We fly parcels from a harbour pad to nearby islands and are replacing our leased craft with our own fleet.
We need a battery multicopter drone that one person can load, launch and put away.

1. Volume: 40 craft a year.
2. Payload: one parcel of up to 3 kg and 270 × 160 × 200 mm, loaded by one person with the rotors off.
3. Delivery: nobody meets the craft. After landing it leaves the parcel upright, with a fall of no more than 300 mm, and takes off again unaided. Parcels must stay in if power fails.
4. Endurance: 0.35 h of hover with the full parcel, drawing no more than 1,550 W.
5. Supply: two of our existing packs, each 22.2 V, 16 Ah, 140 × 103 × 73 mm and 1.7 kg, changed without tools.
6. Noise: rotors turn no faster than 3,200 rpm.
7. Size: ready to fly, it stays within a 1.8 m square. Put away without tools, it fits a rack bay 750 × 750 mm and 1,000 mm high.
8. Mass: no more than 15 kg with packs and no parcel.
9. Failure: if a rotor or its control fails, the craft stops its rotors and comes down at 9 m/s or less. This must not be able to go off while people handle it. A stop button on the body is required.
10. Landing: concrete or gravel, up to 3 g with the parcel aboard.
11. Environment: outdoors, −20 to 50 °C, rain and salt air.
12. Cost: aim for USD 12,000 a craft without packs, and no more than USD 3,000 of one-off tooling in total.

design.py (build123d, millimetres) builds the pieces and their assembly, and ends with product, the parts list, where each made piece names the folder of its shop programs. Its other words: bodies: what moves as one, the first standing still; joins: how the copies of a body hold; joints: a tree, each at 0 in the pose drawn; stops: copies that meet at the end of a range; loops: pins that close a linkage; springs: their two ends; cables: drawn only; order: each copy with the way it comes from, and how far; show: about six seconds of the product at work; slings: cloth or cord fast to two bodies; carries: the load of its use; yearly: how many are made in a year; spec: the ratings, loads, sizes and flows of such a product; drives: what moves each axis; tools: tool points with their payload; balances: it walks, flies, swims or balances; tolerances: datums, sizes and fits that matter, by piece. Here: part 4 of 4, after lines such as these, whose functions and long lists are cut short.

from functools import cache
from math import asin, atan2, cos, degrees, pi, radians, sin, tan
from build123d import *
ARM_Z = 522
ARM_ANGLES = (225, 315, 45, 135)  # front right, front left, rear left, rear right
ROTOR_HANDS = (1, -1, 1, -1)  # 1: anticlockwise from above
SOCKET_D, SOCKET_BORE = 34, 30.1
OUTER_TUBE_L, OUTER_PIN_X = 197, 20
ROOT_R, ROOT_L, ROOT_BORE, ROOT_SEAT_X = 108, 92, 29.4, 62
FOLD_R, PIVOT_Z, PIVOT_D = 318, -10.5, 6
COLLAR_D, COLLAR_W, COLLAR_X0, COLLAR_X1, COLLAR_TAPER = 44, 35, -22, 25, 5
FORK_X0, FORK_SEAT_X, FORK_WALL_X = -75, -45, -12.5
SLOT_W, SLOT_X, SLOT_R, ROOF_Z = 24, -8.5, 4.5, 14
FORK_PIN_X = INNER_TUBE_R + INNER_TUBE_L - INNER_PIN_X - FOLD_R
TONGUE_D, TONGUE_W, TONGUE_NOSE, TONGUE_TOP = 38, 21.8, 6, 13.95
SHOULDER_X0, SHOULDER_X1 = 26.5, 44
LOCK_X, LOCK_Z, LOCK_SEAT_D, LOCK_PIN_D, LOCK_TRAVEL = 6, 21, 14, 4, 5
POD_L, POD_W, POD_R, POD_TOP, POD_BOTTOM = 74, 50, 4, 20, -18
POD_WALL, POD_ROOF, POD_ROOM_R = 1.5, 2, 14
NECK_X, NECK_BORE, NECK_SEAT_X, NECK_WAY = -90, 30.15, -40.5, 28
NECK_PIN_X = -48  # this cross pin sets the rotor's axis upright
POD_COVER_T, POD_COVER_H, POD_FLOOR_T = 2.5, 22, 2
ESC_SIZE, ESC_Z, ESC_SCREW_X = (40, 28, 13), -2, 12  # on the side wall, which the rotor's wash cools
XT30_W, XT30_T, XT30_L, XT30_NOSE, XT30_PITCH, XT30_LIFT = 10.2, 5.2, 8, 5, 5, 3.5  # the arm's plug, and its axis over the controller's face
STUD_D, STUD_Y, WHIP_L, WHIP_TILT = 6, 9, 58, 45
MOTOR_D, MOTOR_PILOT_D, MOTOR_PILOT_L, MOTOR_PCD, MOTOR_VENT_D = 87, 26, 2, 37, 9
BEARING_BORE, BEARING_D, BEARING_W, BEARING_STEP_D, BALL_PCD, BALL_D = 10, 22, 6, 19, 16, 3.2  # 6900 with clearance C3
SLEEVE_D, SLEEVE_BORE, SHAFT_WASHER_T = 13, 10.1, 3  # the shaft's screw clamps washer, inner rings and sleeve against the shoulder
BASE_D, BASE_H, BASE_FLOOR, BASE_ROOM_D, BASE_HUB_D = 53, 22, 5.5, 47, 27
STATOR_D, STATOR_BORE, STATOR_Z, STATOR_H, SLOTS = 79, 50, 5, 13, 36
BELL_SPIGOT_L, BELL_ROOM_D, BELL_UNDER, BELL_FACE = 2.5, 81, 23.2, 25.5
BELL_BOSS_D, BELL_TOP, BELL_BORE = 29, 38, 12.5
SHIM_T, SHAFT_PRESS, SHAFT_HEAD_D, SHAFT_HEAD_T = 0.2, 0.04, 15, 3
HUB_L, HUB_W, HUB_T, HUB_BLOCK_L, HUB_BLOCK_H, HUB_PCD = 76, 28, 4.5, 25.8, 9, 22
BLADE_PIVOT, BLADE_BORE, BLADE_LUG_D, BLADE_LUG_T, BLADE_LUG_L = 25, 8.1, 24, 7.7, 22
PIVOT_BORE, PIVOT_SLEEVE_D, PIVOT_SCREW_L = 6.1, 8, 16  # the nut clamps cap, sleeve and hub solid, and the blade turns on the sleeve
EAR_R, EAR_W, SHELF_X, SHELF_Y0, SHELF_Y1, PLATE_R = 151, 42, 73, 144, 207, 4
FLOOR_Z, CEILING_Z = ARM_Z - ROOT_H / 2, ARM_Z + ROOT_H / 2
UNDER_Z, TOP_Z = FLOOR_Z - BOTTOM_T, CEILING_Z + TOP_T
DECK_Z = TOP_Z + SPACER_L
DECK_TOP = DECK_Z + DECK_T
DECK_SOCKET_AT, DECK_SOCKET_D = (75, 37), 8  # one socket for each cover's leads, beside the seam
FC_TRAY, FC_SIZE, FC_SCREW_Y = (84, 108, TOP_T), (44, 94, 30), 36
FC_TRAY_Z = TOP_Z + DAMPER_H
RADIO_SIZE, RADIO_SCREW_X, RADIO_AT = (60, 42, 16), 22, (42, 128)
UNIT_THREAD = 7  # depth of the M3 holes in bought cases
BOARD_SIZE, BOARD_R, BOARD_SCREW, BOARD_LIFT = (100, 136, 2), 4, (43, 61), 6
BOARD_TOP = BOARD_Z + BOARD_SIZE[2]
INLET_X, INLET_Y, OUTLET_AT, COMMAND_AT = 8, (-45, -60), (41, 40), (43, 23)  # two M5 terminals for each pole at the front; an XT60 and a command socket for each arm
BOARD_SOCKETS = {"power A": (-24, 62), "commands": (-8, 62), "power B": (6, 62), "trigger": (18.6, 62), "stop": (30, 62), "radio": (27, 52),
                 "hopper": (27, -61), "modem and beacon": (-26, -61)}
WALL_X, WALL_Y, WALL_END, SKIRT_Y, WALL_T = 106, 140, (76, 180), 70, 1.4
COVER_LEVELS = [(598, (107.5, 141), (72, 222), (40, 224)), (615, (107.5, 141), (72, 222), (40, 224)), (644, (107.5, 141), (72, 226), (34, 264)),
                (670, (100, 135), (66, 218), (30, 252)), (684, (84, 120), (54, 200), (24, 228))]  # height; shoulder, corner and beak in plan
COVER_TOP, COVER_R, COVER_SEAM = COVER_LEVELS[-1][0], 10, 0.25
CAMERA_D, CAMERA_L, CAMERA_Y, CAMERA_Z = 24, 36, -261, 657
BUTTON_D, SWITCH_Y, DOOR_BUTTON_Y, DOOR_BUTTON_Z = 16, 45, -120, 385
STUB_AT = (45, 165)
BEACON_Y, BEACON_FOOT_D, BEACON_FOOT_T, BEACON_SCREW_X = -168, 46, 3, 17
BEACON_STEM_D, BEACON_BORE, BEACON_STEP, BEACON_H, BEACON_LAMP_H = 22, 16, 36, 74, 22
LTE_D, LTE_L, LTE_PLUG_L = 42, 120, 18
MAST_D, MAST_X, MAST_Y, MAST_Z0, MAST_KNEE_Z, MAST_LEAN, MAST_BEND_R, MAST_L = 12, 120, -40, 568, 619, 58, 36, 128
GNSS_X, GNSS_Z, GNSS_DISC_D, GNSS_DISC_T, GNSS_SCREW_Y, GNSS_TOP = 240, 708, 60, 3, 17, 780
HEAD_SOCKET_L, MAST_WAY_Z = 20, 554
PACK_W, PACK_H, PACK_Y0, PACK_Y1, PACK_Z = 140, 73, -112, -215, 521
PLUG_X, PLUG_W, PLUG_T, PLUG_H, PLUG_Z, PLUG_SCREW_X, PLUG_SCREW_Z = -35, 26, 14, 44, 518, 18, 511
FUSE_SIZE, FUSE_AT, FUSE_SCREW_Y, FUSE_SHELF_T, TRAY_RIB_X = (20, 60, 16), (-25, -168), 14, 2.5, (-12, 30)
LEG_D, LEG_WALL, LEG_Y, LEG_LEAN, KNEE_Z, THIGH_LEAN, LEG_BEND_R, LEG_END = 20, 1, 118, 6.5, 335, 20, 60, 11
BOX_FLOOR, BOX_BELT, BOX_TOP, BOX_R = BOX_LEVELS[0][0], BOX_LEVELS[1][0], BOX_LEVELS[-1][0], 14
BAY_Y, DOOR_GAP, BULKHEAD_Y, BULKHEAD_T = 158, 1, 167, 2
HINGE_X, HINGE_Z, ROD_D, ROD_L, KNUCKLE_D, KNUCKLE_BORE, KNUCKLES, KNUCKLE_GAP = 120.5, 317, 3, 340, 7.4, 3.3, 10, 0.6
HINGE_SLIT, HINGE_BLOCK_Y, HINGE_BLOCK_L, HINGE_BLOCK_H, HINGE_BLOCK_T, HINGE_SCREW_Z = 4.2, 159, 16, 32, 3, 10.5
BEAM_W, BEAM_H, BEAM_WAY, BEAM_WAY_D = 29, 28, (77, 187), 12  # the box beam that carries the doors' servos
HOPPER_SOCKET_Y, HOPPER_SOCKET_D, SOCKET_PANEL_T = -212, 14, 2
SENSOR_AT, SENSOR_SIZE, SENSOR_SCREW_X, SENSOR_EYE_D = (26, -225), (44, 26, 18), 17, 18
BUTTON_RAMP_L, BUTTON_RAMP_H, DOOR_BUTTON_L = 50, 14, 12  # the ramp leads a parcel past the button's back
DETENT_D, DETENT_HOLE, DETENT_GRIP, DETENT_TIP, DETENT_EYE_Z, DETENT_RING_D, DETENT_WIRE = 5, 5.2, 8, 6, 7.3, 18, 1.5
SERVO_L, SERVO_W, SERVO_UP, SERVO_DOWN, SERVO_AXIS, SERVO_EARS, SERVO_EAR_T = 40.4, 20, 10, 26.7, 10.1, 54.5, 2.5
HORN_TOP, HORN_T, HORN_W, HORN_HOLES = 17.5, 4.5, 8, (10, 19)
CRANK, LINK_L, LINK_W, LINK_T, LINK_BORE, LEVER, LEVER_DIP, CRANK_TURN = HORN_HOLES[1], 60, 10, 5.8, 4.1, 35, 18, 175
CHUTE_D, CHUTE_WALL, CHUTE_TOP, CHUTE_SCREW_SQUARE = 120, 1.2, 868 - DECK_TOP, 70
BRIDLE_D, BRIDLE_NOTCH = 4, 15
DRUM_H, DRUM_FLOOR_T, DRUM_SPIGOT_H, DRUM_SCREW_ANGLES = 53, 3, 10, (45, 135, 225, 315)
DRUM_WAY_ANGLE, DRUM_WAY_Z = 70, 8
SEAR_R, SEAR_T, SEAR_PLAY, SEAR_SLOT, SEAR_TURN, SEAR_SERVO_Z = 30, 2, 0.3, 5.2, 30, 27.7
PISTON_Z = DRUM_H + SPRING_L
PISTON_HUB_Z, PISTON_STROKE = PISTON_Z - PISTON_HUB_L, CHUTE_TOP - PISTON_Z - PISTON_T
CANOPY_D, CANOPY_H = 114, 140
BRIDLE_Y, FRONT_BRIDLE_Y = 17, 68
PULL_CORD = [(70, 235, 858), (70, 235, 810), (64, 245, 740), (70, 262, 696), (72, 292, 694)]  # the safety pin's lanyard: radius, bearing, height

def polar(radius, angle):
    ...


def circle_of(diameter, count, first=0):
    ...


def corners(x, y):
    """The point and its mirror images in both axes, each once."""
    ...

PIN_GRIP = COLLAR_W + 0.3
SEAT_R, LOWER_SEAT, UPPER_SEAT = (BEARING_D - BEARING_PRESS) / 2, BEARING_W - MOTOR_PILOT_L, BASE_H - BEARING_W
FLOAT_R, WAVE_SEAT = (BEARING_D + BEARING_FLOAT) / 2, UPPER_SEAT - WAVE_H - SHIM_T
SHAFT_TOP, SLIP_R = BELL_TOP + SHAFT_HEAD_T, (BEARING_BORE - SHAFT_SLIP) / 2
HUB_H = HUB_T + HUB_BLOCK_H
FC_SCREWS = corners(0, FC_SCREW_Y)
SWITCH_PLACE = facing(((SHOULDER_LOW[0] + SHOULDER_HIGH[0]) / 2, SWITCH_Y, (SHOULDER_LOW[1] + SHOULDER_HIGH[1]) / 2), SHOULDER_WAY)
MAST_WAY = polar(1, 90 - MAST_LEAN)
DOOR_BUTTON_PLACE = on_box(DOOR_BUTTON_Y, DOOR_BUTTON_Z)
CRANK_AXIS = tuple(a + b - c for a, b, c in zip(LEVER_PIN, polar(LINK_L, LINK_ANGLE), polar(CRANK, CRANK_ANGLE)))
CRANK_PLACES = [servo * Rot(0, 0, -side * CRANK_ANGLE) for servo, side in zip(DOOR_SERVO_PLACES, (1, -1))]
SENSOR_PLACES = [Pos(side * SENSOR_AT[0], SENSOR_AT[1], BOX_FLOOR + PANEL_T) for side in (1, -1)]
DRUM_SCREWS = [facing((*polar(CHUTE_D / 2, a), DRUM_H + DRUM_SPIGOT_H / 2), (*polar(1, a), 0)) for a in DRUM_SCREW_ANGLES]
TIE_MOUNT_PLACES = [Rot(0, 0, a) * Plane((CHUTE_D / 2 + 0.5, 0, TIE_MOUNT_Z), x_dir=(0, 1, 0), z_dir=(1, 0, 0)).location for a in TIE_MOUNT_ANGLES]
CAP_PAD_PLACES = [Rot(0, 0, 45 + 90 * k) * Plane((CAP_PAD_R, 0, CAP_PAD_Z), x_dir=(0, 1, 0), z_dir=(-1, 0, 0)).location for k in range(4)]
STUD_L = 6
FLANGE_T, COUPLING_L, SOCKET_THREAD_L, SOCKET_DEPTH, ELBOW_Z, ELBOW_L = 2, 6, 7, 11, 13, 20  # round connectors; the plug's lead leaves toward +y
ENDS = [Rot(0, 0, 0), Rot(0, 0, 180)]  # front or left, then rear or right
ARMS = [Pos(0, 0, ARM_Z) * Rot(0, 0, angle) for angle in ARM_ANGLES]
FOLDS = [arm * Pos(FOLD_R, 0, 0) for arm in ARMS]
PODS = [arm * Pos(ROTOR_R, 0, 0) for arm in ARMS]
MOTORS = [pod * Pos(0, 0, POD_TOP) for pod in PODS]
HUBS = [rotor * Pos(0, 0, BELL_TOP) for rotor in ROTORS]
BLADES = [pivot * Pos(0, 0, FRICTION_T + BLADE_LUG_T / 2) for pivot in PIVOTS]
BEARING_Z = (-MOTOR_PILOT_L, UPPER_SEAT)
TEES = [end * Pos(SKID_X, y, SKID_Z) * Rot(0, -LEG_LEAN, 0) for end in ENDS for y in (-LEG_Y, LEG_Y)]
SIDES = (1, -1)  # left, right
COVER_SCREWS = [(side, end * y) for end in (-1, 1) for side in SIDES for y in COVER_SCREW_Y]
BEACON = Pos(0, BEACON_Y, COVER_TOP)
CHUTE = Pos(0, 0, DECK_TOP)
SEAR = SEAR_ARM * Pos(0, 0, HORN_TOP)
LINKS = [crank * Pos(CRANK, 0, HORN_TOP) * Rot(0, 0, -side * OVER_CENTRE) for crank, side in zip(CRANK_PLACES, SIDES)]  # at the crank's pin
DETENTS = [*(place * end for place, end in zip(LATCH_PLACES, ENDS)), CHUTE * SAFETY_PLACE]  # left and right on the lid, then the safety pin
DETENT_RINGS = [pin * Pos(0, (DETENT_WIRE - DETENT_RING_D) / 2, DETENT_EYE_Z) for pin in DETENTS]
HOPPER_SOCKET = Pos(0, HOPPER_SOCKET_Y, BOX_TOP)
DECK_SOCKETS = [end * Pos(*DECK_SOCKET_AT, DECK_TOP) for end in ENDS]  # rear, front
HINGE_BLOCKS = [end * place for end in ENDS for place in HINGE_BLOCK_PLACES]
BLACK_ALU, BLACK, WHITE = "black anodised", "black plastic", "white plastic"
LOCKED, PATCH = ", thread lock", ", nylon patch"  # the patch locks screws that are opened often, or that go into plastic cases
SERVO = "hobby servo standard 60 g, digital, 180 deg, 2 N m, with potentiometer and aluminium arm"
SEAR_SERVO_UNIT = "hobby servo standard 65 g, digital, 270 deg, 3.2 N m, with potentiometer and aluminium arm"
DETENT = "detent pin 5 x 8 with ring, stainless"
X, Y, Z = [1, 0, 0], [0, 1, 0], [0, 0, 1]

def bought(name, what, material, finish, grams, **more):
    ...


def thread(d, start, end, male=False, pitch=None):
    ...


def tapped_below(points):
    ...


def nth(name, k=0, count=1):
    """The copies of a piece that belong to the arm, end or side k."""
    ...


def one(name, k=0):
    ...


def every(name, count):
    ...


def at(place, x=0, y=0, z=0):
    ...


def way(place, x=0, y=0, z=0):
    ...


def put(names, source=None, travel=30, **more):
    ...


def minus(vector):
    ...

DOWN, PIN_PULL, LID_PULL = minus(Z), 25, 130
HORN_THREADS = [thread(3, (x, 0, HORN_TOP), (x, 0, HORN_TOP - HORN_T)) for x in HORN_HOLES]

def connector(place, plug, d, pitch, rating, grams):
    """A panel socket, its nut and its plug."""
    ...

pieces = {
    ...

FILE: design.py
    **bought("Lead grommet", "silicone sleeve grommet 7.5 x 9 x 12", "silicone", "black rubber", 0.3),
    **bought("Anticlockwise propeller blade", "folding propeller blade 30 x 9.8 inch, CCW", "carbon-filled PA6", "#1c1e24 plastic", 48),
    **bought("Clockwise propeller blade", "folding propeller blade 30 x 9.8 inch, CW", "carbon-filled PA6", "#1c1e24 plastic", 48),
    **bought("Pivot screw", "shoulder screw 6 x 16, M5, ISO 7379, stainless", "stainless steel", "stainless steel", 7.3, threads=[thread(5, (0, 0, -2.4), (0, 0, -9.5), True)]),
    **bought("Link screw" + LOCKED, "shoulder screw 4 x 6, M3, stainless", "stainless steel", "stainless steel", 1.8, threads=[thread(3, (0, 0, -1.5), (0, 0, -7), True)]),
    **bought("Board standoff", "male-female hexagon standoff M3 x 6 + 6, 5.5 across flats, stainless", "stainless steel", "stainless steel", 1.3,
             threads=[thread(3, (0, 0, BOARD_LIFT + 0.75), (0, 0, BOARD_LIFT + 6), True), thread(3, (0, 0, 0), (0, 0, 4.5))]),
    **bought("Main fuse", "bolt-down fuse 58 V 125 A in its holder", "PA6", BLACK, 24, threads=tapped_below(corners(0, FUSE_SCREW_Y))),
    **bought("Damper", "silicone damping ball for holes of 6", "silicone", "#3060b0 rubber", 1.2),
    **bought("Flight controller", "flight controller 5 V 3 W, three inertial sensors, barometer and compass", "aluminium", "#d86a1c paint", 73, threads=tapped_below(FC_SCREWS)),
    **{name: piece for title, what, grams in (
        ("Satellite receiver", "dual-antenna RTK satellite receiver 5 V 1.5 W", 40), ("Control radio", "control and telemetry radio 12 V 4 W", 45),
        ("Parachute trigger", "parachute trigger and flight terminator with its own protected cell, 5 V 0.5 W", 45), ("Mobile modem", "LTE modem with video encoder 12 V 6 W", 55))
        for name, piece in bought(title, what, "ABS", "dark grey plastic", grams, threads=tapped_below(corners(RADIO_SCREW_X, 0))).items()},
    **bought("Range finder", "laser range finder 5 V 0.5 W", "ABS", BLACK, 14, threads=tapped_below(corners(SENSOR_SCREW_X, 0))),
    **bought("Landing camera", "precision landing camera 5 V 1 W", "ABS", BLACK, 14, threads=tapped_below(corners(SENSOR_SCREW_X, 0))),
    **bought("Nose camera", "bullet camera 12 V 1.5 W", "aluminium", "black paint", 22),
    **bought("Beacon", "LED ring beacon 12 V 3 W, bore 22", "PC", "#a02020 plastic", 12),
    **bought("Modem antenna", "LTE antenna in a radome 42 x 120", "ASA", BLACK, 45, threads=[thread(3, (0, BEACON_BORE / 2, -LTE_PLUG_L / 2), (0, BEACON_BORE / 2 - UNIT_THREAD, -LTE_PLUG_L / 2))]),
    **bought("Satellite antenna", "helical multi-band GNSS antenna", "ASA", BLACK, 24, threads=tapped_below(corners(0, GNSS_SCREW_Y))),
    **bought("Stop button", "latching stop and arming push button 16 mm, 3 A", "PA6", "#c02828 plastic", 9, threads=[thread(BUTTON_D, (0, 0, 0), (0, 0, -14), True, 1)]),
    **bought("Door button", "momentary push button 16 mm, short body, 1 A", "PA6", BLACK, 5, threads=[thread(BUTTON_D, (0, 0, 0), (0, 0, 4 - DOOR_BUTTON_L), True, 1)]),
    **bought("Button nut", "thin panel nut M16x1, hexagon 19, 2.5 thick", "PA6", BLACK, 0.4, threads=[thread(BUTTON_D, (0, 0, 0), (0, 0, 2.5), pitch=1)]),
    **bought("Battery pack", "lithium-ion battery pack 6S, 22.2 V 16 Ah, with protection and thermistor", "cells in PVC sleeve", "#1565c0 plastic", 1700),
    **bought("Battery strap", "hook-and-loop webbing strap 25 mm", "fabric", "black", 9),
    **bought("Battery socket", "anti-spark panel socket, 2 poles, 120 A", "PA6", BLACK, 14), **bought("Battery plug", "anti-spark cable plug, 2 poles, 120 A", "PA6", WHITE, 16),
    **bought("Front skid cap", "rubber foot cap for tube 18", "rubber EPDM", "#c8504a rubber", 14), **bought("Rear skid cap", "rubber foot cap for tube 18", "rubber EPDM", "black rubber", 14),
    **connector("Hopper", "Hopper plug", HOPPER_SOCKET_D, 1, "12 poles, 5 A", (5, 8)), **connector("Deck", "Cover plug", DECK_SOCKET_D, 0.75, "4 poles, 3 A", (2, 3)),
    **{name: piece for title, grams in (("Lid pin", 3.6), ("Lid pin ring", 0.9), ("Safety pin", 3.6), ("Safety pin ring", 0.9))
       for name, piece in bought(title, DETENT, "stainless steel 304", "stainless steel", grams).items()},
    **bought("Piston cord", "braided nylon cord 3 mm, 1.8 kN", "fabric", "black", 1.3),
    **bought("Cap pad", "self-adhesive EPDM foam pad 10 x 15, 1/8 inch thick", "foam", "black", 0.2),
    **bought("Servo case", SERVO, "pa6, glass-filled", BLACK, 58),
    **bought("Servo arm", SERVO, "aluminium", "#c03030 paint", 4, threads=HORN_THREADS),
    **bought("Sear servo case", SEAR_SERVO_UNIT, "pa6, glass-filled", BLACK, 63), **bought("Sear servo arm", SEAR_SERVO_UNIT, "aluminium", "#c03030 paint", 4, threads=HORN_THREADS),
    **bought("Tie mount", "self-adhesive cable tie mount 26 x 26", "PA6", WHITE, 1.5),
    **bought("Parachute canopy", "packed rescue canopy 5 m2 with lines", "fabric", "#e86a20", 300),
}

bodies, joints, stops, joins, drives, order = {"frame": ["Bottom plate-1"]}, [], [], [], [], []
blade_names = [one("Anticlockwise propeller blade" if ROTOR_HANDS[k // 2] > 0 else "Clockwise propeller blade", k // 4 * 2 + k % 2) for k in range(8)]
rotor_steps = []
for k, (arm, fold, motor, hub) in enumerate(zip(ARMS, FOLDS, MOTORS, HUBS)):
    n, out, side = k + 1, way(arm, x=1), way(arm, y=1)
    fittings = [one("Whip antenna", k), one("Tilted whip antenna", k)] if k < 2 else [one("Position light", k - 2)]
    fixings = nth("Stud nut", k, 2) if k < 2 else nth("Light screw" + PATCH, k - 2, 2)
    outer, inner = nth("Bearing outer ring", k, 2), nth("Bearing inner ring", k, 2)
    root, tube_in, fork, tongue, tube_out, mount, cover, base, stator, bell, magnets, shaft = [one(name, k) for name in (
        "Root block", "Inner arm tube", "Fold fork", "Fold tongue", "Outer arm tube", "Motor mount", "Pod cover", "Motor base", "Motor stator", "Motor bell", "Motor magnet ring", "Motor shaft")]
    bodies[f"lock {n}"] = [one("Lock pin", k)]
    bodies[f"arm {n}"] = [tongue, tube_out, mount, cover, base, stator, *outer, *fittings,
                          *(one(name, k) for name in ("Fold pin", "Fold clip", "Spigot pin", "Mount pin", "Speed controller", "Arm plug", "Lead grommet", "Bearing shim", "Wave washer")),
                          *nth("Pinch screw" + LOCKED, k, 2), *nth("Speed controller screw" + PATCH, k, 2), *nth("Pod screw" + PATCH, k, 4), *fixings, *nth("Motor screw" + LOCKED, k, 4)]
    bodies[f"rotor {n}"] = [bell, magnets, shaft, *inner, *(one(name, k) for name in ("Bearing sleeve", "Shaft washer", "Shaft screw" + LOCKED, "Rotor hub", "Hub cap")),
                            *nth("Hub screw" + LOCKED, k, 4), *(copy for name in ("Pivot sleeve", "Friction washer", "Blade shim", "Disc spring", "Pivot screw", "Pivot washer", "Pivot nut") for copy in nth(name, k, 2))]
    joints += [{"name": f"lock {n}", "type": "slide", "on": "frame", "moves": f"lock {n}", "at": at(fold, LOCK_X, 0, LOCK_Z), "axis": Z, "range": [0, LOCK_TRAVEL]},
               {"name": f"fold {n}", "type": "hinge", "on": "frame", "moves": f"arm {n}", "at": at(fold, z=PIVOT_Z), "axis": side, "range": [0, 90],
                "after": {f"lock {n}": LOCK_TRAVEL}, "holds_by": [one("Lock pin", k), tongue]},
               {"name": f"rotor {n}", "type": "hinge", "on": f"arm {n}", "moves": f"rotor {n}", "at": at(motor), "axis": [0, 0, ROTOR_HANDS[k]]}]
    stops += [{"joint": f"fold {n}", "at": angle, "between": [tongue, fork]} for angle in (0, 90)]
    drives.append({"joint": f"rotor {n}", "by": [stator, magnets], "rated": 1.7, "peak": 3.5, "speed": 19200, "brake": False})  # a hover takes 1.15 N m empty and 1.43 with the parcel
    for j in (2 * k, 2 * k + 1):
        bodies[f"blade {j + 1}"] = [blade_names[j]]
        joints.append({"name": f"blade {j + 1}", "type": "hinge", "on": f"rotor {n}", "moves": f"blade {j + 1}", "at": at(BLADES[j]), "axis": Z, "range": [-90, 90],
                       "holds_by": [one("Blade shim", j), blade_names[j]]})
    joins += [[tube_in, root, "glue"], [tube_in, fork, "glue"], [tube_out, tongue, "glue"], [tube_out, mount, "clamp"], [one("Fold pin", k), tongue, "press"],
              [one("Socket pin", 2 * k), root, "press"], [one("Socket pin", 2 * k + 1), fork, "press"], [one("Spigot pin", k), tongue, "press"],
              *([bush, fork, "press"] for bush in nth("Fold bush", k, 2)), [stator, base, "glue"], [magnets, bell, "glue"], [shaft, bell, "press"],
              [one("Lead grommet", k), base, "press"], [one("Mount pin", k), mount, "press"], [one("Arm plug", k), one("Speed controller", k), "press"],
              [outer[0], base, "press"], [inner[1], shaft, "press"]]  # the lower bearing takes the thrust; its seat also gets retaining compound
    order += [
        {"group": f"bell {n}", "steps": [put(bell), put(magnets, DOWN), put(shaft, Z, 60), put([outer[1], inner[1]], DOWN), put(one("Bearing sleeve", k), DOWN)]},
        {"group": f"pod cover {n}", "steps": [put(cover), put(fittings, DOWN), put(fixings, Z)]},
        {"group": f"pod {n}", "steps": [
            put(base), put([outer[0], inner[0]], DOWN), put(stator, Z), put(one("Bearing shim", k), Z), put(one("Wave washer", k), Z), put(f"@bell {n}", Z, 50),
            put(one("Shaft washer", k), DOWN), put(one("Shaft screw" + LOCKED, k), DOWN), put(mount, DOWN), put(nth("Motor screw" + LOCKED, k, 4), DOWN, 60),
            put(one("Lead grommet", k), DOWN, 60), put(one("Speed controller", k), DOWN, 50), put(nth("Speed controller screw" + PATCH, k, 2), side)]},
        # The harness is drawn through the pinned arm from its root, XT30 plug first, before the pod goes on
        {"group": f"arm {n}", "steps": [
            put(fork), *(put(bush, path=[way(arm, y=-s * 8), [0, 0, -40]]) for bush, s in zip(nth("Fold bush", k, 2), SIDES)), put(tongue, out, 50),
            put(one("Fold pin", k), side, 50), put(one("Fold clip", k), DOWN), put([one("Lock body", k), one("Lock pin", k)], Z), put(tube_in, minus(out), 60), put(root, minus(out), 60),
            put(tube_out, out, 60), put([*nth("Socket pin", k, 2), one("Spigot pin", k)], Z, 50), put(f"@pod {n}", out, 60), put(one("Mount pin", k), Z, 50),
            put(nth("Pinch screw" + LOCKED, k, 2), side), put(one("Arm plug", k), path=[way(arm, x=-8), [0, 0, -40]]), put(f"@pod cover {n}", DOWN), put(nth("Pod screw" + PATCH, k, 4), DOWN)]}]
    order.append({"group": f"propeller {n}", "steps": [
        put(one("Rotor hub", k)), put(nth("Pivot sleeve", k, 2), Z), put(nth("Friction washer", k, 2), Z), put(blade_names[2 * k:2 * k + 2], Z),
        put(nth("Blade shim", k, 2), Z), put(nth("Disc spring", k, 2), Z),
        put(one("Hub cap", k), Z), put(nth("Pivot screw", k, 2), Z), put(nth("Pivot washer", k, 2), DOWN), put(nth("Pivot nut", k, 2), DOWN)]})
    rotor_steps += [put(f"@propeller {n}", Z), put(nth("Hub screw" + LOCKED, k, 4), Z, 40)]

loops, door_steps, link_steps = [], [], []
for k, (name, side, door) in enumerate(zip(("left", "right"), SIDES, ("Hopper door-1", "Right hopper door-1"))):
    opening, crank, link, pin = [0, -side, 0], one("Servo arm", k), one("Door link", k), one("Lid pin", k)
    bodies[f"{name} door"] = [door, one("Door insert", k), one("Link screw" + LOCKED, 2 * k + 1)]
    bodies[f"{name} crank"] = [crank, one("Link screw" + LOCKED, 2 * k)]
    bodies[f"{name} link"] = [link]
    bodies[f"{name} lid pin"] = [pin, one("Lid pin ring", k)]
    joints += [{"name": f"{name} crank", "type": "hinge", "on": "frame", "moves": f"{name} crank", "at": at(CRANK_PLACES[k], z=HORN_TOP), "axis": opening, "range": [0, CRANK_TURN]},
               {"name": f"{name} link", "type": "hinge", "on": f"{name} crank", "moves": f"{name} link", "at": at(LINKS[k], z=LINK_T / 2), "axis": opening},
               {"name": f"{name} door", "type": "hinge", "on": "frame", "moves": f"{name} door", "at": [side * HINGE_X, 0, HINGE_Z], "axis": opening},
               {"name": f"{name} lid pin", "type": "slide", "on": "frame", "moves": f"{name} lid pin", "at": at(DETENTS[k]), "axis": way(DETENTS[k], z=1), "range": [0, PIN_PULL], "comes_out": True}]
    loops.append({"between": [f"{name} link", f"{name} door"], "at": at(LINKS[k], -LINK_L, 0, LINK_T / 2), "axis": Y})
    stops.append({"joint": f"{name} crank", "at": 0, "between": [crank, "Hopper nose-1"]})
    drives.append({"joint": f"{name} crank", "by": [one("Servo case", k), crank], "rated": 0.65, "peak": 2, "speed": 375, "brake": False})
    joins += [[one("Door insert", k), door, "press"], [one("Hinge rod", k), one("Hinge block", k), "glue"]]  # all inserts are knurled and set with heat
    order.append({"group": f"{name} door", "steps": [put(door), put(one("Door insert", k), Y)]})
    door_steps += [put(f"@{name} door", [side, 0, 0], 160), put(one("Hinge rod", k), Y, ROD_L + 20),
                   put(one("Hinge block", k), minus(Y)), put(nth("Hinge screw", k, 2), way(HINGE_BLOCKS[k], z=1))]
    link_steps += [put(link, Y, 2 * BAY_Y), put(nth("Link screw" + LOCKED, k, 2), Y, 2 * BAY_Y)]  # straight in, through the open rear
order += [
    {"group": "nose", "steps": [put("Hopper nose-1"), put("Hopper socket-1", Z), put("Hopper socket nut-1", DOWN), put(["Range finder-1", "Landing camera-1"], path=[[0, 0, 35], [0, 110, 0]]),
                                put(every("Sensor screw" + PATCH, 4), DOWN), *(put([one("Servo case", k), one("Servo arm", k)], Y, 60) for k in range(2)), put(every("Servo screw", 8), Y)]},
    {"group": "lid", "steps": [put("Hopper lid-1"), *(step for k in (2, 3) for step in (put(one("Hinge block", k), way(HINGE_BLOCKS[k], z=1)), put(nth("Hinge screw", k, 2), way(HINGE_BLOCKS[k], z=1))))]}]

bodies["lid"] = ["Hopper lid-1", *nth("Hinge block", 1, 2), *nth("Hinge screw", 1, 4)]
bodies["sear"] = ["Sear servo arm-1", "Parachute sear-1", *every("Sear screw" + LOCKED, 2)]
bodies["piston"] = ["Parachute piston-1", "Parachute stem-1", "Stem nut-1", "Parachute canopy-1"]  # the canopy only lies on the piston
bodies["cap"] = ["Parachute cap-1", *every("Cap pad", 4)]
bodies["safety pin"] = ["Safety pin-1", "Safety pin ring-1"]
joints += [{"name": "lid", "type": "slide", "on": "frame", "moves": "lid", "at": [0, BAY_Y, HINGE_Z], "axis": Y, "range": [0, LID_PULL], "comes_out": True,
            "after": {"left lid pin": PIN_PULL, "right lid pin": PIN_PULL}, "holds_by": ["Lid pin-1", "Hopper lid-1"]},
           {"name": "safety pin", "type": "slide", "on": "frame", "moves": "safety pin", "at": at(DETENTS[2]), "axis": way(DETENTS[2], z=1), "range": [0, PIN_PULL], "comes_out": True},
           {"name": "sear", "type": "hinge", "on": "frame", "moves": "sear", "at": at(SEAR), "axis": Z, "range": [0, SEAR_TURN]},
           {"name": "cap", "type": "slide", "on": "frame", "moves": "cap", "at": at(CHUTE, z=CHUTE_TOP), "axis": Z, "range": [0, 250], "loose": True},
           {"name": "piston", "type": "slide", "on": "frame", "moves": "piston", "at": at(CHUTE, z=PISTON_Z), "axis": Z, "range": [0, PISTON_STROKE],
            "after": {"safety pin": PIN_PULL, "sear": SEAR_TURN}, "holds_by": ["Parachute sear-1", "Parachute stem-1"]}]
drives.append({"joint": "sear", "by": ["Sear servo case-1", "Sear servo arm-1"], "rated": 1.05, "peak": 3.2, "speed": 460, "brake": False})
WALLS = ["Left wall-1", "Right wall-1"]
joins += [["Parachute canopy-1", "Parachute piston-1", "rests"], ["Nose camera-1", "Front cover-1", "glue"], ["Beacon-1", "Beacon mast-1", "glue"], ["Cover gasket-1", "Deck-1", "glue"],
          ["Collar gasket-1", "Parachute tube-1", "glue"], *([copy, "Front cover-1", "glue"] for copy in every("Seam gasket", 2)),
          *([copy, end, "tie"] for copy in every("Piston cord", 2) for end in ("Parachute drum-1", "Parachute piston-1")),
          *([copy, "Parachute cap-1", "glue"] for copy in every("Cap pad", 4)),
          *([copy, "Parachute tube-1", "glue"] for copy in every("Tie mount", 2)), *([copy, "Parachute drum-1", "press"] for copy in every("Drum insert", 4)),
          *([one("Wall insert", k), WALLS[side < 0], "press"] for k, (side, y) in enumerate(COVER_SCREWS)),
          *([copy, plate_name, "snap"] for copy in every("Damper", 4) for plate_name in ("Top plate-1", "Controller tray-1")),
          *([one("Hoop saddle", k), one("Leg hoop", k % 2), "clamp"] for k in range(4)),
          *([one("Skid tee", k), other, "clamp"] for k in range(4) for other in (one("Skid", k // 2), one("Leg hoop", k in (1, 2))))]
for k in range(2):
    joins += [[one("Antenna mast", k), WALLS[k], "clamp"], [one("Antenna head", k), one("Antenna mast", k), "glue"], [one("Battery plug", k), one("Battery socket", k), "press"],  # the plug is held by its sprung contacts, and pulled by hand
              [one("Battery strap", k), one("Battery pack", k), "tie"], [one("Battery strap", k), one("Battery tray", k), "tie"],  # the strap closes by hook and loop
              [one("Front skid cap", k), one("Skid", k), "press"], [one("Rear skid cap", k), one("Skid", k), "press"]]
    out = way(ENDS[k], x=1)
    order += [{"group": f"wall {k + 1}", "steps": [put(WALLS[k]), put([one("Wall insert", j) for j, (side, y) in enumerate(COVER_SCREWS) if side == SIDES[k]], out)]},
              {"group": f"mast {k + 1}", "steps": [put(one("Antenna head", k)), put(one("Satellite antenna", k), Z), put(nth("Antenna screw" + PATCH, k, 2), DOWN),
                                                  put(one("Antenna mast", k), way(ENDS[k], -MAST_WAY[0], 0, -MAST_WAY[1]))]},
              {"group": f"tray {k + 1}", "steps": [put(one("Battery tray", k)), put(one("Main fuse", k), Z, 90), put(nth("Fuse screw" + PATCH, k, 2), DOWN),
                                                  put(one("Battery socket", k), way(ENDS[k], y=-1)), put(nth("Socket screw", k, 2), way(ENDS[k], y=-1))]},
              {"group": f"skid {k + 1}", "steps": [put(one("Skid", k)), put(one("Skid tee", 2 * k), way(ENDS[k], y=-1), 200), put(one("Skid tee", 2 * k + 1), way(ENDS[k], y=1), 200),
                                                  put(one("Front skid cap", k), minus(Y), 50), put(one("Rear skid cap", k), Y, 50)]}]
order += [
    {"group": "hopper", "steps": [put("Hopper hood-1"), put("Door button-1", way(DOOR_BUTTON_PLACE, z=1)), put("Button nut-2", way(DOOR_BUTTON_PLACE, z=-1)),
                                  put("@nose", minus(Y), 40), put(every("Nose screw", 5), path=[[0, 15, 0], [0, 0, -260]]), *door_steps, *link_steps,
                                  put("Link guard-1", Y, 2 * BAY_Y), put(every("Guard screw", 2), Y, 2 * BAY_Y), put("@lid", Y, LID_PULL),
                                  *(put([one("Lid pin", k), one("Lid pin ring", k)], way(DETENTS[k], z=1)) for k in range(2))]},
    {"group": "cap", "steps": [put("Parachute cap-1"), *(put(one("Cap pad", k), path=[way(place, z=10), [0, 0, -40]]) for k, place in enumerate(CAP_PAD_PLACES))]},
    {"group": "release", "steps": [put(["Sear servo case-1", "Sear servo arm-1"]), put("Parachute sear-1", Z), put(every("Sear screw" + LOCKED, 2), Z), put("Parachute stem-1", minus(Y))]},
    {"group": "parachute", "steps": [
        put("Parachute drum-1"), put(every("Drum insert", 4), DOWN), put("@release", DOWN, 110), put(nth("Servo screw", 2, 4), DOWN, 50), put("Parachute spring-1", Z),
        put("Parachute piston-1", Z, 60), put("Stem nut-1", Z), put(every("Piston cord", 2), in_place="tied"), put("Parachute tube-1", Z, 70), put("Collar gasket-1", DOWN, 100),
        put(["Safety pin-1", "Safety pin ring-1"], way(DETENTS[2], z=1)),
        *(put(one("Tube screw", k), way(place, z=1)) for k, place in enumerate(DRUM_SCREWS)), *(put(one("Tie mount", k), way(place, z=1)) for k, place in enumerate(TIE_MOUNT_PLACES)),
        put("Parachute canopy-1", Z, 200), put("@cap", Z, 80)]},
    {"group": "deck", "steps": [put("Deck-1"), put("Cover gasket-1", Z), put(["Satellite receiver-1", "Control radio-1", "Parachute trigger-1", "Mobile modem-1"], Z),
                                put(every("Radio screw" + PATCH, 8), DOWN), put(every("Deck socket", 2), Z), put(every("Deck socket nut", 2), DOWN),
                                put("@parachute", Z), put(every("Drum screw" + PATCH, 4), DOWN)]},
    {"group": "controller", "steps": [put("Controller tray-1"), put("Flight controller-1", Z), put(every("Controller screw" + PATCH, 2), DOWN)]},
    {"group": "top plate", "steps": [put("Top plate-1"), put(every("Spacer", 8), Z), put(every("Spacer screw" + LOCKED, 8), DOWN), put(every("Damper", 4), Z), put("@controller", Z)]},
    {"group": "front cover", "steps": [put("Front cover-1"), put(every("Seam gasket", 2), Y), put("Nose camera-1", minus(Y), 50), put("Beacon mast-1", Z), put(every("Beacon screw", 2), Z), put("Beacon-1", Z, 60),
                                       put("Modem antenna-1", Z), put(one("Modem antenna screw" + PATCH), Y)]},
    {"group": "rear cover", "steps": [put("Rear cover-1"), put("Stop button-1", way(SWITCH_PLACE, z=1), 40), put("Button nut-1", way(SWITCH_PLACE, z=-1)),
                                      put(every("Stub antenna", 2), Z), put(nth("Stud nut", 2, 2), DOWN)]},
    {"group": "board", "steps": [put("Power board-1"), put(every("Board standoff", 4), DOWN), put(every("Board nut" + LOCKED, 4), Z)]},
    put("Bottom plate-1"), put("@board", Z), put(every("Board screw" + PATCH, 4), DOWN),
    *(put(f"@arm {n}", Z, 60) for n in (1, 2, 3, 4)), put(every("Root screw" + LOCKED, 16), DOWN),
    put(every("Hoop pad", 4), DOWN), put(every("Leg hoop", 2), DOWN), put(every("Hoop saddle", 4), DOWN), put(every("Saddle screw" + LOCKED, 8), Z, 40),
    put(["@tray 1"], Z, 110), put(["@tray 2"], Z, 110), put(every("Tray screw", 8), DOWN),
    # Every lead is plugged into the board while it still lies open; controller and radios get theirs before deck and covers go on
    put("@top plate", Z, 80), put(nth("Root screw" + LOCKED, 1, 16), Z), put("@wall 1", Z, 130), put("@wall 2", Z, 130), put("@deck", Z), put(nth("Spacer screw" + LOCKED, 1, 8), Z),
    *(step for k in range(2) for step in (
        put(f"@skid {k + 1}", way(TEES[2 * k], z=-1), 60), put(nth("Tee screw", k, 4), way(TEES[2 * k], x=1)), put(nth("Tee nut", k, 4), way(TEES[2 * k], x=-1)),
        put(one("Battery pack", k), way(ENDS[k], y=-1), 130), put(one("Battery strap", k), in_place="tied"), put(one("Battery plug", k), path=[[0, 0, 12], way(ENDS[k], y=-60)]))),
    put(every("Cover plug", 2), Z), put("@front cover", minus(Y), 260), put("@rear cover", Y, 260),
    *(put([one("Cover screw" + PATCH, j) for j, (side, y) in enumerate(COVER_SCREWS) if side == s], [s, 0, 0]) for s in SIDES),
    put("@mast 1", Z, 40), put("@mast 2", Z, 40), put(every("Mast screw", 2), minus(Y)), put(every("Mast nut", 2), Y),
    put("@hopper", DOWN, 40), put(every("Hopper rail", 2), Y, 420), put(nth("Rail screw" + LOCKED, 0, 2), minus(X)), put(nth("Rail screw" + LOCKED, 1, 2), X),
    put("Hopper plug-1", path=[[0, 0, 10], [0, -120, 0]]),
    *rotor_steps]


def lay(d, finish, corners_, bodies_=("frame",), radius=None):
    """A cable through corners, bent round each; from the corner that bodies_ numbers on, it moves with another body."""
    points = [Vector(*corner) for corner in corners_]
    legs = [b - a for a, b in zip(points, points[1:])]
    wanted = [0, *((radius or max(3.2 * d, 7)) * tan(radians(a.get_angle(b) / 2)) for a, b in zip(legs, legs[1:])), 0]
    share = [min(1, 0.98 * leg.length / (a + b + 1e-9)) for leg, a, b in zip(legs, wanted, wanted[1:])]
    setbacks = [0, *(w * min(a, b) for w, a, b in zip(wanted[1:], share, share[1:])), 0]
    through_ = []
    for k, leg in enumerate(legs):
        heading = leg.normalized()
        for corner, point in ((k, points[k] + heading * setbacks[k]), (k + 1, points[k + 1] - heading * setbacks[k + 1])):
            if not through_ or (point - Vector(*through_[-1][1])).length > 1.5 or corner == len(legs):
                body = bodies_[2] if len(bodies_) > 1 and corner >= bodies_[1] else bodies_[0]
                through_.append([body, [round(v, 2) for v in point], [round(v, 4) for v in heading]])
    return {"d": d, "finish": finish, "through": through_}


def cores(lead, finishes=("#c02020 rubber", "black rubber"), pins=None):
    """A lead as its cores, side by side. At a socket of the board they fan out to pins that lie so far from its middle."""
    count, side, last = len(finishes), None, None
    out = [{"d": round(lead["d"] / count, 2), "finish": finish, "through": []} for finish in finishes]
    for body, point, heading in lead["through"]:
        way_ = Vector(*heading)
        if side is None:
            side = Plane((0, 0, 0), z_dir=way_).x_dir
        elif last.cross(way_).length > 1e-3:
            side = side.rotate(Axis((0, 0, 0), last.cross(way_)), last.get_angle(way_))
        for k, core in enumerate(out):
            aside = pins[k] if pins and last is None else core["d"] * (k - (count - 1) / 2)
            core["through"].append([body, [round(v, 2) for v in Vector(*point) + side * aside], heading])
        last = way_
    return out


def within(place, *points):
    return [at(place, *point) for point in points]


def down_arm(k, lane, d, finish, start, end):
    """From the body through root, fork and tongue into the pod, beside the cross pins; at the fold the leads close up in their sleeve.
    Two springy turns in the outer tube pay out the 25 mm that folding takes, and draw them back."""
    y, z = lane
    inner = [*start, *within(ARMS[k], (ROOT_R - 12, y, z)), *within(FOLDS[k], (FORK_PIN_X + 6, y, z), (BRAID_X[0], y / 2, z), (FORK_WALL_X, y / 2, z))]
    coil = [(SLACK_X + j * SLACK_PITCH / 6, y + dy, z + dz) for j, (dy, dz) in enumerate(2 * circle_of(SLACK_D, 6))]
    outer = [*within(FOLDS[k], (0, y / 2, z), (BRAID_X[1], y / 2, z), (SHOULDER_X1 + OUTER_PIN_X - 6, y, z), (SHOULDER_X1 + OUTER_PIN_X + 8, y, z), *coil),
             *within(PODS[k], (NECK_PIN_X - 6, y, z), (NECK_SEAT_X, y, z), *end)]
    return lay(d, finish, inner + outer, ("frame", len(inner), f"arm {k + 1}"))


RED, BLACK_WIRE, GREY, COAX = "#c02020 rubber", "black rubber", "#50545a rubber", "#303030 rubber"
SERVO_CORES = (RED, BLACK_WIRE, "#e08020 rubber")
SLACK_X, SLACK_D, SLACK_PITCH = 86, 16, 68
BRAID_D, BRAID_X = 9, (-36, 40)  # braided sleeve over the harness at the fold
XH, GH = 2.5, 1.25  # pitches of the JST sockets
LOFT_Z, ATTIC_Z, RADIO_Z, BELLY_Z = CEILING_Z - 8, DECK_Z - 10, DECK_TOP + RADIO_SIZE[2] / 2, BOX_TOP + 14  # levels of the harness
RADIO_Y, FC_TOP, ESC_FACE = RADIO_AT[1] - RADIO_SIZE[1] / 2, FC_TRAY_Z + FC_TRAY[2] + 16, POD_W / 2 - POD_WALL - ESC_SIZE[2]
MINUS_X, PLUS_X = PLUG_X - 5, PLUG_X + 5  # the poles of both sockets, so that either pack fits either end
PLUG_Y, LEAD_Z, INLET_Z, RISER_Y = PACK_Y1 - PLUG_T / 2, PLUG_SCREW_Z, BOARD_TOP + 8, 80


def from_board(title, z=LOFT_Z, dy=0):
    x, y = BOARD_SOCKETS[title]
    return [(x, y + dy, BOARD_TOP + 4), (x, y + dy, z)]


def end_pins(pitch, count):
    return [side * pitch * (count - 1) / 2 for side in (-1, 1)]


def from_controller(x, end, y=38):
    return [(x, end * y, FC_TOP), (x, end * y, ATTIC_Z - 6)]


def to_radio(x, end, onto):
    """Up through the deck's window into the inner face of a radio."""
    return [(x, end * RISER_Y, ATTIC_Z - 6), (x, end * RISER_Y, RADIO_Z), (onto, end * (RADIO_Y - 9), RADIO_Z), (onto, end * RADIO_Y, RADIO_Z)]


def from_minus(end):
    return within(ENDS[end], (MINUS_X, PACK_Y1, LEAD_Z), (MINUS_X, PACK_Y0 + 14, LEAD_Z))


def from_fuse(end, y):
    return within(ENDS[end], (PLUS_X, FUSE_AT[1] + FUSE_SIZE[1] / 2, LEAD_Z), (PLUS_X, y, LEAD_Z))


def to_hopper(x, dx, dz=0):
    """Down through the bottom plate and under the leg hoop into the hopper's plug."""
    return [(x, -RISER_Y, LOFT_Z - 8), (x, -RISER_Y, BELLY_Z), (x, -LEG_Y - 20, BELLY_Z), *within(HOPPER_SOCKET, (dx, ELBOW_L + 20, ELBOW_Z + dz), (dx, ELBOW_L, ELBOW_Z + dz))]


def from_hopper_socket(dx, dy):
    return within(HOPPER_SOCKET, (dx, dy, -SOCKET_DEPTH), (dx, dy, -SOCKET_DEPTH - 25))


def to_deck_socket(k):
    """Up through the top plate's window."""
    return within(DECK_SOCKETS[k], (0, 0, LOFT_Z - DECK_TOP), (0, 0, -SOCKET_DEPTH))


def from_cover_plug(k, dx=0):
    """With a loop, so that the cover can be laid aside while it is plugged."""
    return within(DECK_SOCKETS[k], (dx, ELBOW_L, ELBOW_Z), (dx, 62, ELBOW_Z), (dx - 8, 62, 40), (dx - 10, 30, 38))


def loop_under_cover(x, y, end):
    """From a radio's outer face: the same slack in a coaxial lead."""
    return [(x, end * (RADIO_Y + RADIO_SIZE[1]), RADIO_Z), (x, end * 205, RADIO_Z), (x, end * 205, RADIO_Z + 25), (x, y, RADIO_Z + 25)]


# Rails
#   Each pole has a two-hole lug on two M5 terminals of 85 A each.
#   5 V A and 5 V B, 3.5 A each: converters on the board; either alone feeds the stop gate and the flight controller, and through that the satellite receiver, range finder and landing camera.
#   6 V, 5 A: converter on the board, for the two door servos; it runs only while the stop loop is closed.
#   12 V, 3.5 A: converter on the board, for the control radio, the modem, the nose camera, the beacon and the position lights.
#   The parachute trigger has its own cell, charged from 5 V B, and drives the sear's servo from it. On the ground the safety pin blocks the piston.
# Drives and inputs
#   Rotors 1 to 4: a 40 A speed controller in each pod; 14 AWG pair from an XT60 on the board to an XT30 in the pod, and a command lead; three phase leads of 14 AWG. No brake and no encoder.
#   Door servos, with their potentiometers: the controller's pulses and 6 V from the board's hopper socket, through the hopper's plug.
#   Stop button and the trigger's contact: a current-limited loop on doubled pins. When it stays open for a twentieth of a second, the board cuts all four motor commands and the servos' 6 V.
#   Range finder, landing camera, door button (all three through the hopper's plug), satellite receiver, radio and modem: each by its lead to the flight controller.
#   The antennas and the camera's video go by coaxial leads. Each cover's other leads end in its plug on the deck.
# Signal leads have up to eight cores and are drawn as two; their small plugs, the lugs, and the ties that fix the harness to the plates' windows, are left out
cables = [
    *(lay(6, RED, within(end, (PLUS_X, PACK_Y1, LEAD_Z), (PLUS_X, FUSE_AT[1] - FUSE_SIZE[1] / 2, LEAD_Z))) for end in ENDS),
    lay(6, RED, [*from_fuse(0, PACK_Y0 - 10), (-INLET_X, PACK_Y0 + 28, INLET_Z), (-INLET_X, INLET_Y[1], INLET_Z)]),
    lay(6, BLACK_WIRE, [*from_minus(1), (14, 20, LOFT_Z - 8), (42, -62, LOFT_Z - 8), (42, PACK_Y0 + 8, INLET_Z + 8), (INLET_X, PACK_Y0 + 8, INLET_Z), (INLET_X, INLET_Y[1], INLET_Z)]),
    lay(6, "#e0c020 rubber", [*from_minus(0), (-16, -70, LOFT_Z - 9), (4, 20, LOFT_Z - 9), *from_fuse(1, PACK_Y0 + 14)[::-1]]),
    *(lay(5.2, finish, within(end, (-10 - dx, PACK_Y1, PACK_Z + 12 + dx), (-10 - dx, PLUG_Y - 16, PACK_Z + 12 + dx), (12 - dx, PLUG_Y - 19, PACK_Z + 68 - dx),
                              (pole, PLUG_Y, PACK_Z + 68 - dx), (pole, PLUG_Y, PLUG_Z + PLUG_H)))
      for end in ENDS for dx, pole, finish in ((0, MINUS_X, BLACK_WIRE), (6.5, PLUS_X, RED)))]
for k, angle in enumerate(ARM_ANGLES):
    sx, sy = [1 if v > 0 else -1 for v in polar(1, angle)]
    for pole, finish in ((1, RED), (-1, BLACK_WIRE)):
        y, z = sy * OUTLET_AT[1] + 3.6 * pole * sx, BOARD_TOP + 4
        cables.append(down_arm(k, (3.6 * pole, -1.8), 3.4, finish, [(sx * BOARD_SIZE[0] / 2, y, z), (sx * (BOARD_SIZE[0] / 2 + 20 - 3 * pole * sx * sy), y, z)],
                               [(x, ESC_FACE - XT30_LIFT, ESC_Z + pole * XT30_PITCH / 2) for x in (-XT30_L - 8, -XT30_L)]))
    command = [(sx * COMMAND_AT[0], sy * COMMAND_AT[1], z) for z in (BOARD_TOP + 4, ARM_Z + 6)]
    cables += cores(down_arm(k, (3.4, 2.2), 2.6, GREY, command, [(-28, 3.4, 2.2), (-15, ESC_FACE, 6)]), (GREY, BLACK_WIRE), (-GH, 0))
    for j, side in enumerate((-1, 1) if k < 2 else (-1,)):  # coaxial leads to the whips in front, the lights' leads behind
        x = -27 + 2 * (2 * k + j)
        start = command if k > 1 else [*to_radio(x, 1, x - 12)[::-1], (x, RISER_Y, LOFT_Z + 3), (sx * 40, -30 - 3 * j, LOFT_Z + 3)]
        stud = POD_BOTTOM - POD_COVER_H + STUD_L
        lead = down_arm(k, (-3.2 + 0.4 * j, 1.4 + 2.2 * j), 1.4 if k < 2 else 2, COAX, start,
                        [(-16, 2 * side - 6, 4), (0, 3 * side - 4, -8), (0, side * STUD_Y, stud + 10), (0, side * STUD_Y, stud)])
        cables += [lead] if k < 2 else cores(lead, (BLACK_WIRE, RED), (0, GH))
    cables.append(lay(BRAID_D, "black fabric", within(FOLDS[k], (BRAID_X[0], 0, 0), (FORK_WALL_X, 0, 0), (0, 0, 0), (BRAID_X[1], 0, 0)), ("frame", 2, f"arm {k + 1}")))
    for (x, y), run in zip(circle_of(4, 3, 90), (19.5, -22.5, 22.5)):  # phase leads: straight up from the controller, and over the base's rim on a tangent
        y, crest = y + MOTOR_PCD / 2, POD_TOP + STATOR_Z + STATOR_H + 2
        cables.append(lay(3.4, BLACK_WIRE, within(PODS[k], (x, y, ESC_Z + ESC_SIZE[1] / 2), (x, y, crest), (run, y, crest)), (f"arm {k + 1}",)))

for title, x, count in (("power A", -15, 6), ("commands", -6, 8), ("power B", 3, 6)):
    cables += cores(lay(3, GREY, [*from_board(title, LOFT_Z - 6), (x, 70, TOP_Z), (x, 70, ATTIC_Z - 8), (x, 43, ATTIC_Z - 8), (x, 43, FC_TOP)]), pins=end_pins(GH, count))
cables += cores(lay(3, GREY, [*from_board("trigger", LOFT_Z - 6), (20, RISER_Y - 6, TOP_Z), *to_radio(20, 1, 36)]), pins=end_pins(GH, 6))
for lead in (  # 12 V
        lay(3, GREY, [*from_board("radio"), (10, RISER_Y + 6, LOFT_Z), (0, RISER_Y + 6, TOP_Z + 16), *to_radio(-14, 1, -24)]),
        lay(3, GREY, [*from_board("modem and beacon", LOFT_Z - 6, 1.4), (-16, 6 - RISER_Y, TOP_Z), *to_radio(14, -1, 24)]),
        lay(3, GREY, [*from_board("modem and beacon", LOFT_Z, -1.4), *to_deck_socket(1)])):
    cables += cores(lead, pins=end_pins(XH, 2))
cables += cores(lay(2.6, GREY, [*from_board("stop"), *to_deck_socket(0)]), pins=end_pins(GH, 4))
leads = [
    lay(2.4, GREY, [*from_cover_plug(1, -1.2), (-30, -RISER_Y, RADIO_Z + 22), (0, BEACON_Y + 3, RADIO_Z + 22),
                    *within(BEACON, (0, 2, BEACON_STEP + BEACON_LAMP_H / 2), (0, BEACON_STEM_D / 2, BEACON_STEP + BEACON_LAMP_H / 2))]),
    lay(2.4, GREY, [*from_cover_plug(1, 1.2), (-34, -RISER_Y, RADIO_Z + 22), (-8, BEACON_Y, RADIO_Z + 22), (-4, -200, CAMERA_Z), (-4, CAMERA_Y + CAMERA_L, CAMERA_Z)]),
    lay(2.6, GREY, [*from_cover_plug(0), *within(SWITCH_PLACE, (0, 0, -42), (0, 0, -24))]),
    *(lay(2.6, GREY, [*from_controller(x, end, 30), *to_radio(riser, end, onto)]) for x, end, riser, onto in ((-10, 1, -8, -18), (-10, -1, -12, -20), (10, -1, 20, 34))),
    lay(3.6, GREY, [*from_controller(18, -1, 34), (22, -RISER_Y, ATTIC_Z - 22), *to_hopper(22, -2)]),
    lay(2.4, GREY, [*from_hopper_socket(0, 3.5), (60, -BULKHEAD_Y - 8, DOOR_BUTTON_Z + 10), (76, DOOR_BUTTON_Y - 20, DOOR_BUTTON_Z - 5),
                    *within(DOOR_BUTTON_PLACE, (0, 0, -DOOR_BUTTON_L - 9), (0, 0, -DOOR_BUTTON_L))])]
cables += [
    *cores(lay(3, GREY, [(18, RADIO_Y, RADIO_Z), (18, RADIO_Y - 12, RADIO_Z), *within(CHUTE, *((*polar(r, DRUM_WAY_ANGLE), DRUM_WAY_Z) for r in (78, 42)), (0, -24, DRUM_WAY_Z),
                                                                                      (-SEAR_R, -24, DRUM_WAY_Z), (-SEAR_R, -SERVO_AXIS, DRUM_WAY_Z))]), SERVO_CORES),
    *cores(lay(3.6, GREY, [*from_board("hopper", LOFT_Z - 8), *to_hopper(33, 2)]), SERVO_CORES, (-2 * XH, 0, 2 * XH)),
    lay(2.4, COAX, [*loop_under_cover(24, -150, -1), (8, -150, CAMERA_Z - 8), (4, -200, CAMERA_Z), (4, CAMERA_Y + CAMERA_L, CAMERA_Z)]),
    lay(2.4, COAX, [*loop_under_cover(40, BEACON_Y - 3, -1), (0, BEACON_Y - 3, RADIO_Z + 30), (0, BEACON_Y - 3, COVER_TOP + BEACON_H - LTE_PLUG_L)]),
    *(lay(1.4, COAX, [*loop_under_cover(side * STUB_AT[0], STUB_AT[1], 1), (side * STUB_AT[0], STUB_AT[1], COVER_TOP - STUD_L)]) for side in SIDES)]
for k, side in enumerate(SIDES):
    to_servo = [(side * x, -BEAM_WAY[1], CRANK_AXIS[1] + dz) for x, dz in ((BEAM_WAY[0], 45), (BEAM_WAY[0], 0), (CRANK_AXIS[0] + SERVO_AXIS, 0))]
    down_mast = [(GNSS_X, GNSS_Z), (GNSS_X, GNSS_Z - 14), (MAST_X + 12, MAST_KNEE_Z + 7.5), (MAST_X, MAST_KNEE_Z - 14), (MAST_X, MAST_WAY_Z), (WALL_X - 3, MAST_WAY_Z)]
    leads.append(lay(2.6, GREY, [*from_hopper_socket(side * 1.6, -3), *within(SENSOR_PLACES[k], (0, 0, 3 * SENSOR_SIZE[2]), (0, 0, SENSOR_SIZE[2]))]))
    cables += [*cores(lay(3.6, GREY, [*from_hopper_socket(side * 3, 0.4), *to_servo]), SERVO_CORES),
               lay(2.4, COAX, [*((side * x, MAST_Y, z) for x, z in down_mast), (side * 88, MAST_Y - 16, MAST_WAY_Z + 4), (side * 50, -RISER_Y + 4, ATTIC_Z - 6),
                               *to_radio(-18 - 4 * k, -1, -30 - 10 * k)])]
cables += [core for lead in leads for core in cores(lead)]

# The parachute's four bridle cords run from under its cap over the fairing to the arms' roots; the front ones pass ahead of the antenna masts, so that all four lift clear.
# The white lanyard is taken off with the safety pin before flight. All are drawn as stowed, without their knots
for k, angle in enumerate(ARM_ANGLES):
    sx, sy = [1 if v > 0 else -1 for v in polar(1, angle)]
    down_tube = [(CANOPY_D / 2 - 9, DECK_TOP + CHUTE_TOP - 2.5), (CHUTE_D / 2, DECK_TOP + CHUTE_TOP - 2.5), (CHUTE_D / 2, COVER_TOP + 17), (CHUTE_D / 2 + 15, COVER_TOP + 3.5)]
    down_side = [*((level[1][0] + 3, level[0] + 2.6) for level in COVER_LEVELS[:1:-1]), (WALL_X + 4.5, FLOOR_Z + 12)]
    lanes = [BRIDLE_Y + (FRONT_BRIDLE_Y - BRIDLE_Y) * share * (sy < 0) for share in (0.2, 0.6, 1, 1)]
    r, hand = SOCKET_D / 2 + 3, sx * sy
    loop = [(EAR_R + 8, hand * y, z) for y, z in ((-r - 6, -r), (r, -r), (r, r), (-r, r), (-r, -r / 2))]
    cables.append(lay(BRIDLE_D, "black fabric", [*((sx * x, sy * BRIDLE_Y, z) for x, z in down_tube), *((sx * x, sy * y, z) for (x, z), y in zip(down_side, lanes)),
                                                 (sx * (WALL_X + 12), sy * (SKIRT_Y + 4), FLOOR_Z + 2), *within(ARMS[k], *loop)], radius=r))
cables.append(lay(3.5, "white fabric", [*((*polar(r, angle), z) for r, angle, z in PULL_CORD), at(DETENT_RINGS[2], -DETENT_RING_D / 2)], ("frame", len(PULL_CORD), "safety pin"), 25))

tolerances = {
    "Motor base": {"general": "ISO 2768-mK", "datums": [[BASE_D / 2 - 1.5, 0, 0], [MOTOR_PILOT_D / 2, 0, -1]],
                   "features": [*({"at": [r, 0, z + BEARING_W / 2], "size": "JS6", "ra": 0.8} for r, z in zip((SEAT_R, FLOAT_R), BEARING_Z)),
                                *({"at": [(BEARING_STEP_D + BEARING_D) / 4, 0, z], "place": 0.04} for z in (LOWER_SEAT, WAVE_SEAT))]},
    "Motor shaft": {"general": "ISO 2768-mK", "features": [{"at": [SLIP_R, 0, LOWER_SEAT / 2], "size": "js6", "ra": 0.8},
                                                           {"at": [BEARING_BORE / 2, 0, UPPER_SEAT + BEARING_W / 2], "size": [0, 0.01], "ra": 0.8},
                                                           {"at": [(BELL_BORE + SHAFT_PRESS) / 2, 0, (BELL_UNDER + BELL_TOP) / 2], "size": "js7"}]},
    **{name: {"general": "ISO 2768-mK", "datums": [[r, 0, 0]], "features": [{"at": [r, 0, length], "place": 0.03}]}
       for name, r, length in (("Bearing sleeve", SLEEVE_D / 2 - 0.7, UPPER_SEAT - LOWER_SEAT), ("Pivot sleeve", PIVOT_SLEEVE_D / 2 - 0.5, HUB_BLOCK_H))},
    "Rotor hub": {"general": "ISO 2768-mK", "datums": [[BLADE_PIVOT + 8, 0, HUB_T]], "features": [{"at": [0, HUB_W / 2 - 2, HUB_H], "place": 0.03}]},
    # The open arm stops on the roof, and the lock's pin must then find its hole: pivot, stop and lock are held to each other in both pieces
    "Fold fork": {"general": "ISO 2768-mK", "datums": [[COLLAR_X1 - 5, 0, ROOF_Z], [0, (COLLAR_W + SLOT_W) / 4, PIVOT_Z]],
                  "features": [{"at": [0, side * (COLLAR_W + SLOT_W) / 4, PIVOT_Z], "size": "JS7", "position": 0.06} for side in SIDES] + [{"at": [LOCK_X, 0, LOCK_Z - 3], "position": 0.1}]},
    "Fold tongue": {"general": "ISO 2768-mK", "datums": [[COLLAR_X1 - 5, 0, TONGUE_TOP], [0, 0, PIVOT_Z]],
                    "features": [{"at": [0, 0, PIVOT_Z], "size": "JS7", "position": 0.06}, {"at": [LOCK_X, 0, TONGUE_TOP - 2], "size": "H10", "position": 0.1}]},
    "Motor bell": {"general": "ISO 2768-mK", "features": [{"at": [BELL_BORE / 2, 0, (BELL_UNDER + BELL_TOP) / 2], "size": "JS7"}]},
    "Fold pin": {"general": "ISO 2768-mK", "features": [{"at": [PIVOT_D / 2, 0, -PIN_GRIP / 2], "size": "js7"}]}}
spin = lambda turns: {f"rotor {n}": 360 * turns for n in (1, 2, 3, 4)}
doors = lambda angle: {"left crank": angle, "right crank": angle}
lid_pins = lambda pull: {"left lid pin": pull, "right lid pin": pull}
product = {
    "name": "Parcel delivery quadcopter drone",
    "yearly": 40,
    "pieces": pieces, "bodies": bodies, "joins": joins, "joints": joints, "stops": stops, "loops": loops, "drives": drives, "order": order, "cables": cables,
    "springs": [{"copy": "Parachute spring-1", "from": ["frame", at(CHUTE, z=DRUM_H)], "to": ["piston", at(CHUTE, z=PISTON_Z)]}],
    "slings": [[copy, "frame", "piston"] for copy in every("Piston cord", 2)],
    "tools": [{"on": "Hopper hood-1", "at": [0, 0, HINGE_Z + HINGE_SLIT], "payload_kg": 3}],
    "carries": [{"on": ["Hopper door-1", "Right hopper door-1"], "newtons": 30}],
    "balances": True,  # in flight, by its four rotors; on the ground it stands on its skids
    "tolerances": tolerances,
    "show": [{"move": lid_pins(PIN_PULL), "seconds": 0.2}, {"move": {"lid": LID_PULL}, "seconds": 0.5}, {"move": {"lid": 0}, "seconds": 0.5},
             {"move": {**lid_pins(0), "safety pin": PIN_PULL}, "seconds": 0.3},
             {"move": spin(2), "seconds": 1.2, "steady": True}, {"move": {**spin(4), **doors(CRANK_TURN)}, "seconds": 1.2, "steady": True},
             {"move": {**spin(6), **doors(0)}, "seconds": 1.2, "steady": True}, {"move": {"sear": SEAR_TURN}, "seconds": 0.3},
             {"move": {"piston": PISTON_STROKE, "cap": PISTON_STROKE}, "seconds": 0.4}, {"move": {"piston": 0, "cap": 0}, "seconds": 0.5},
             {"move": {"sear": 0}, "seconds": 0.2}, {"move": {"safety pin": 0}, "seconds": 0.2}],
    "spec": {"grams": 10950, "volts": 44.4, "watts": 1550, "run_hours": 0.35, "use": "vehicle, outdoor", "celsius": [-20, 50], "rpm": 3200},
}
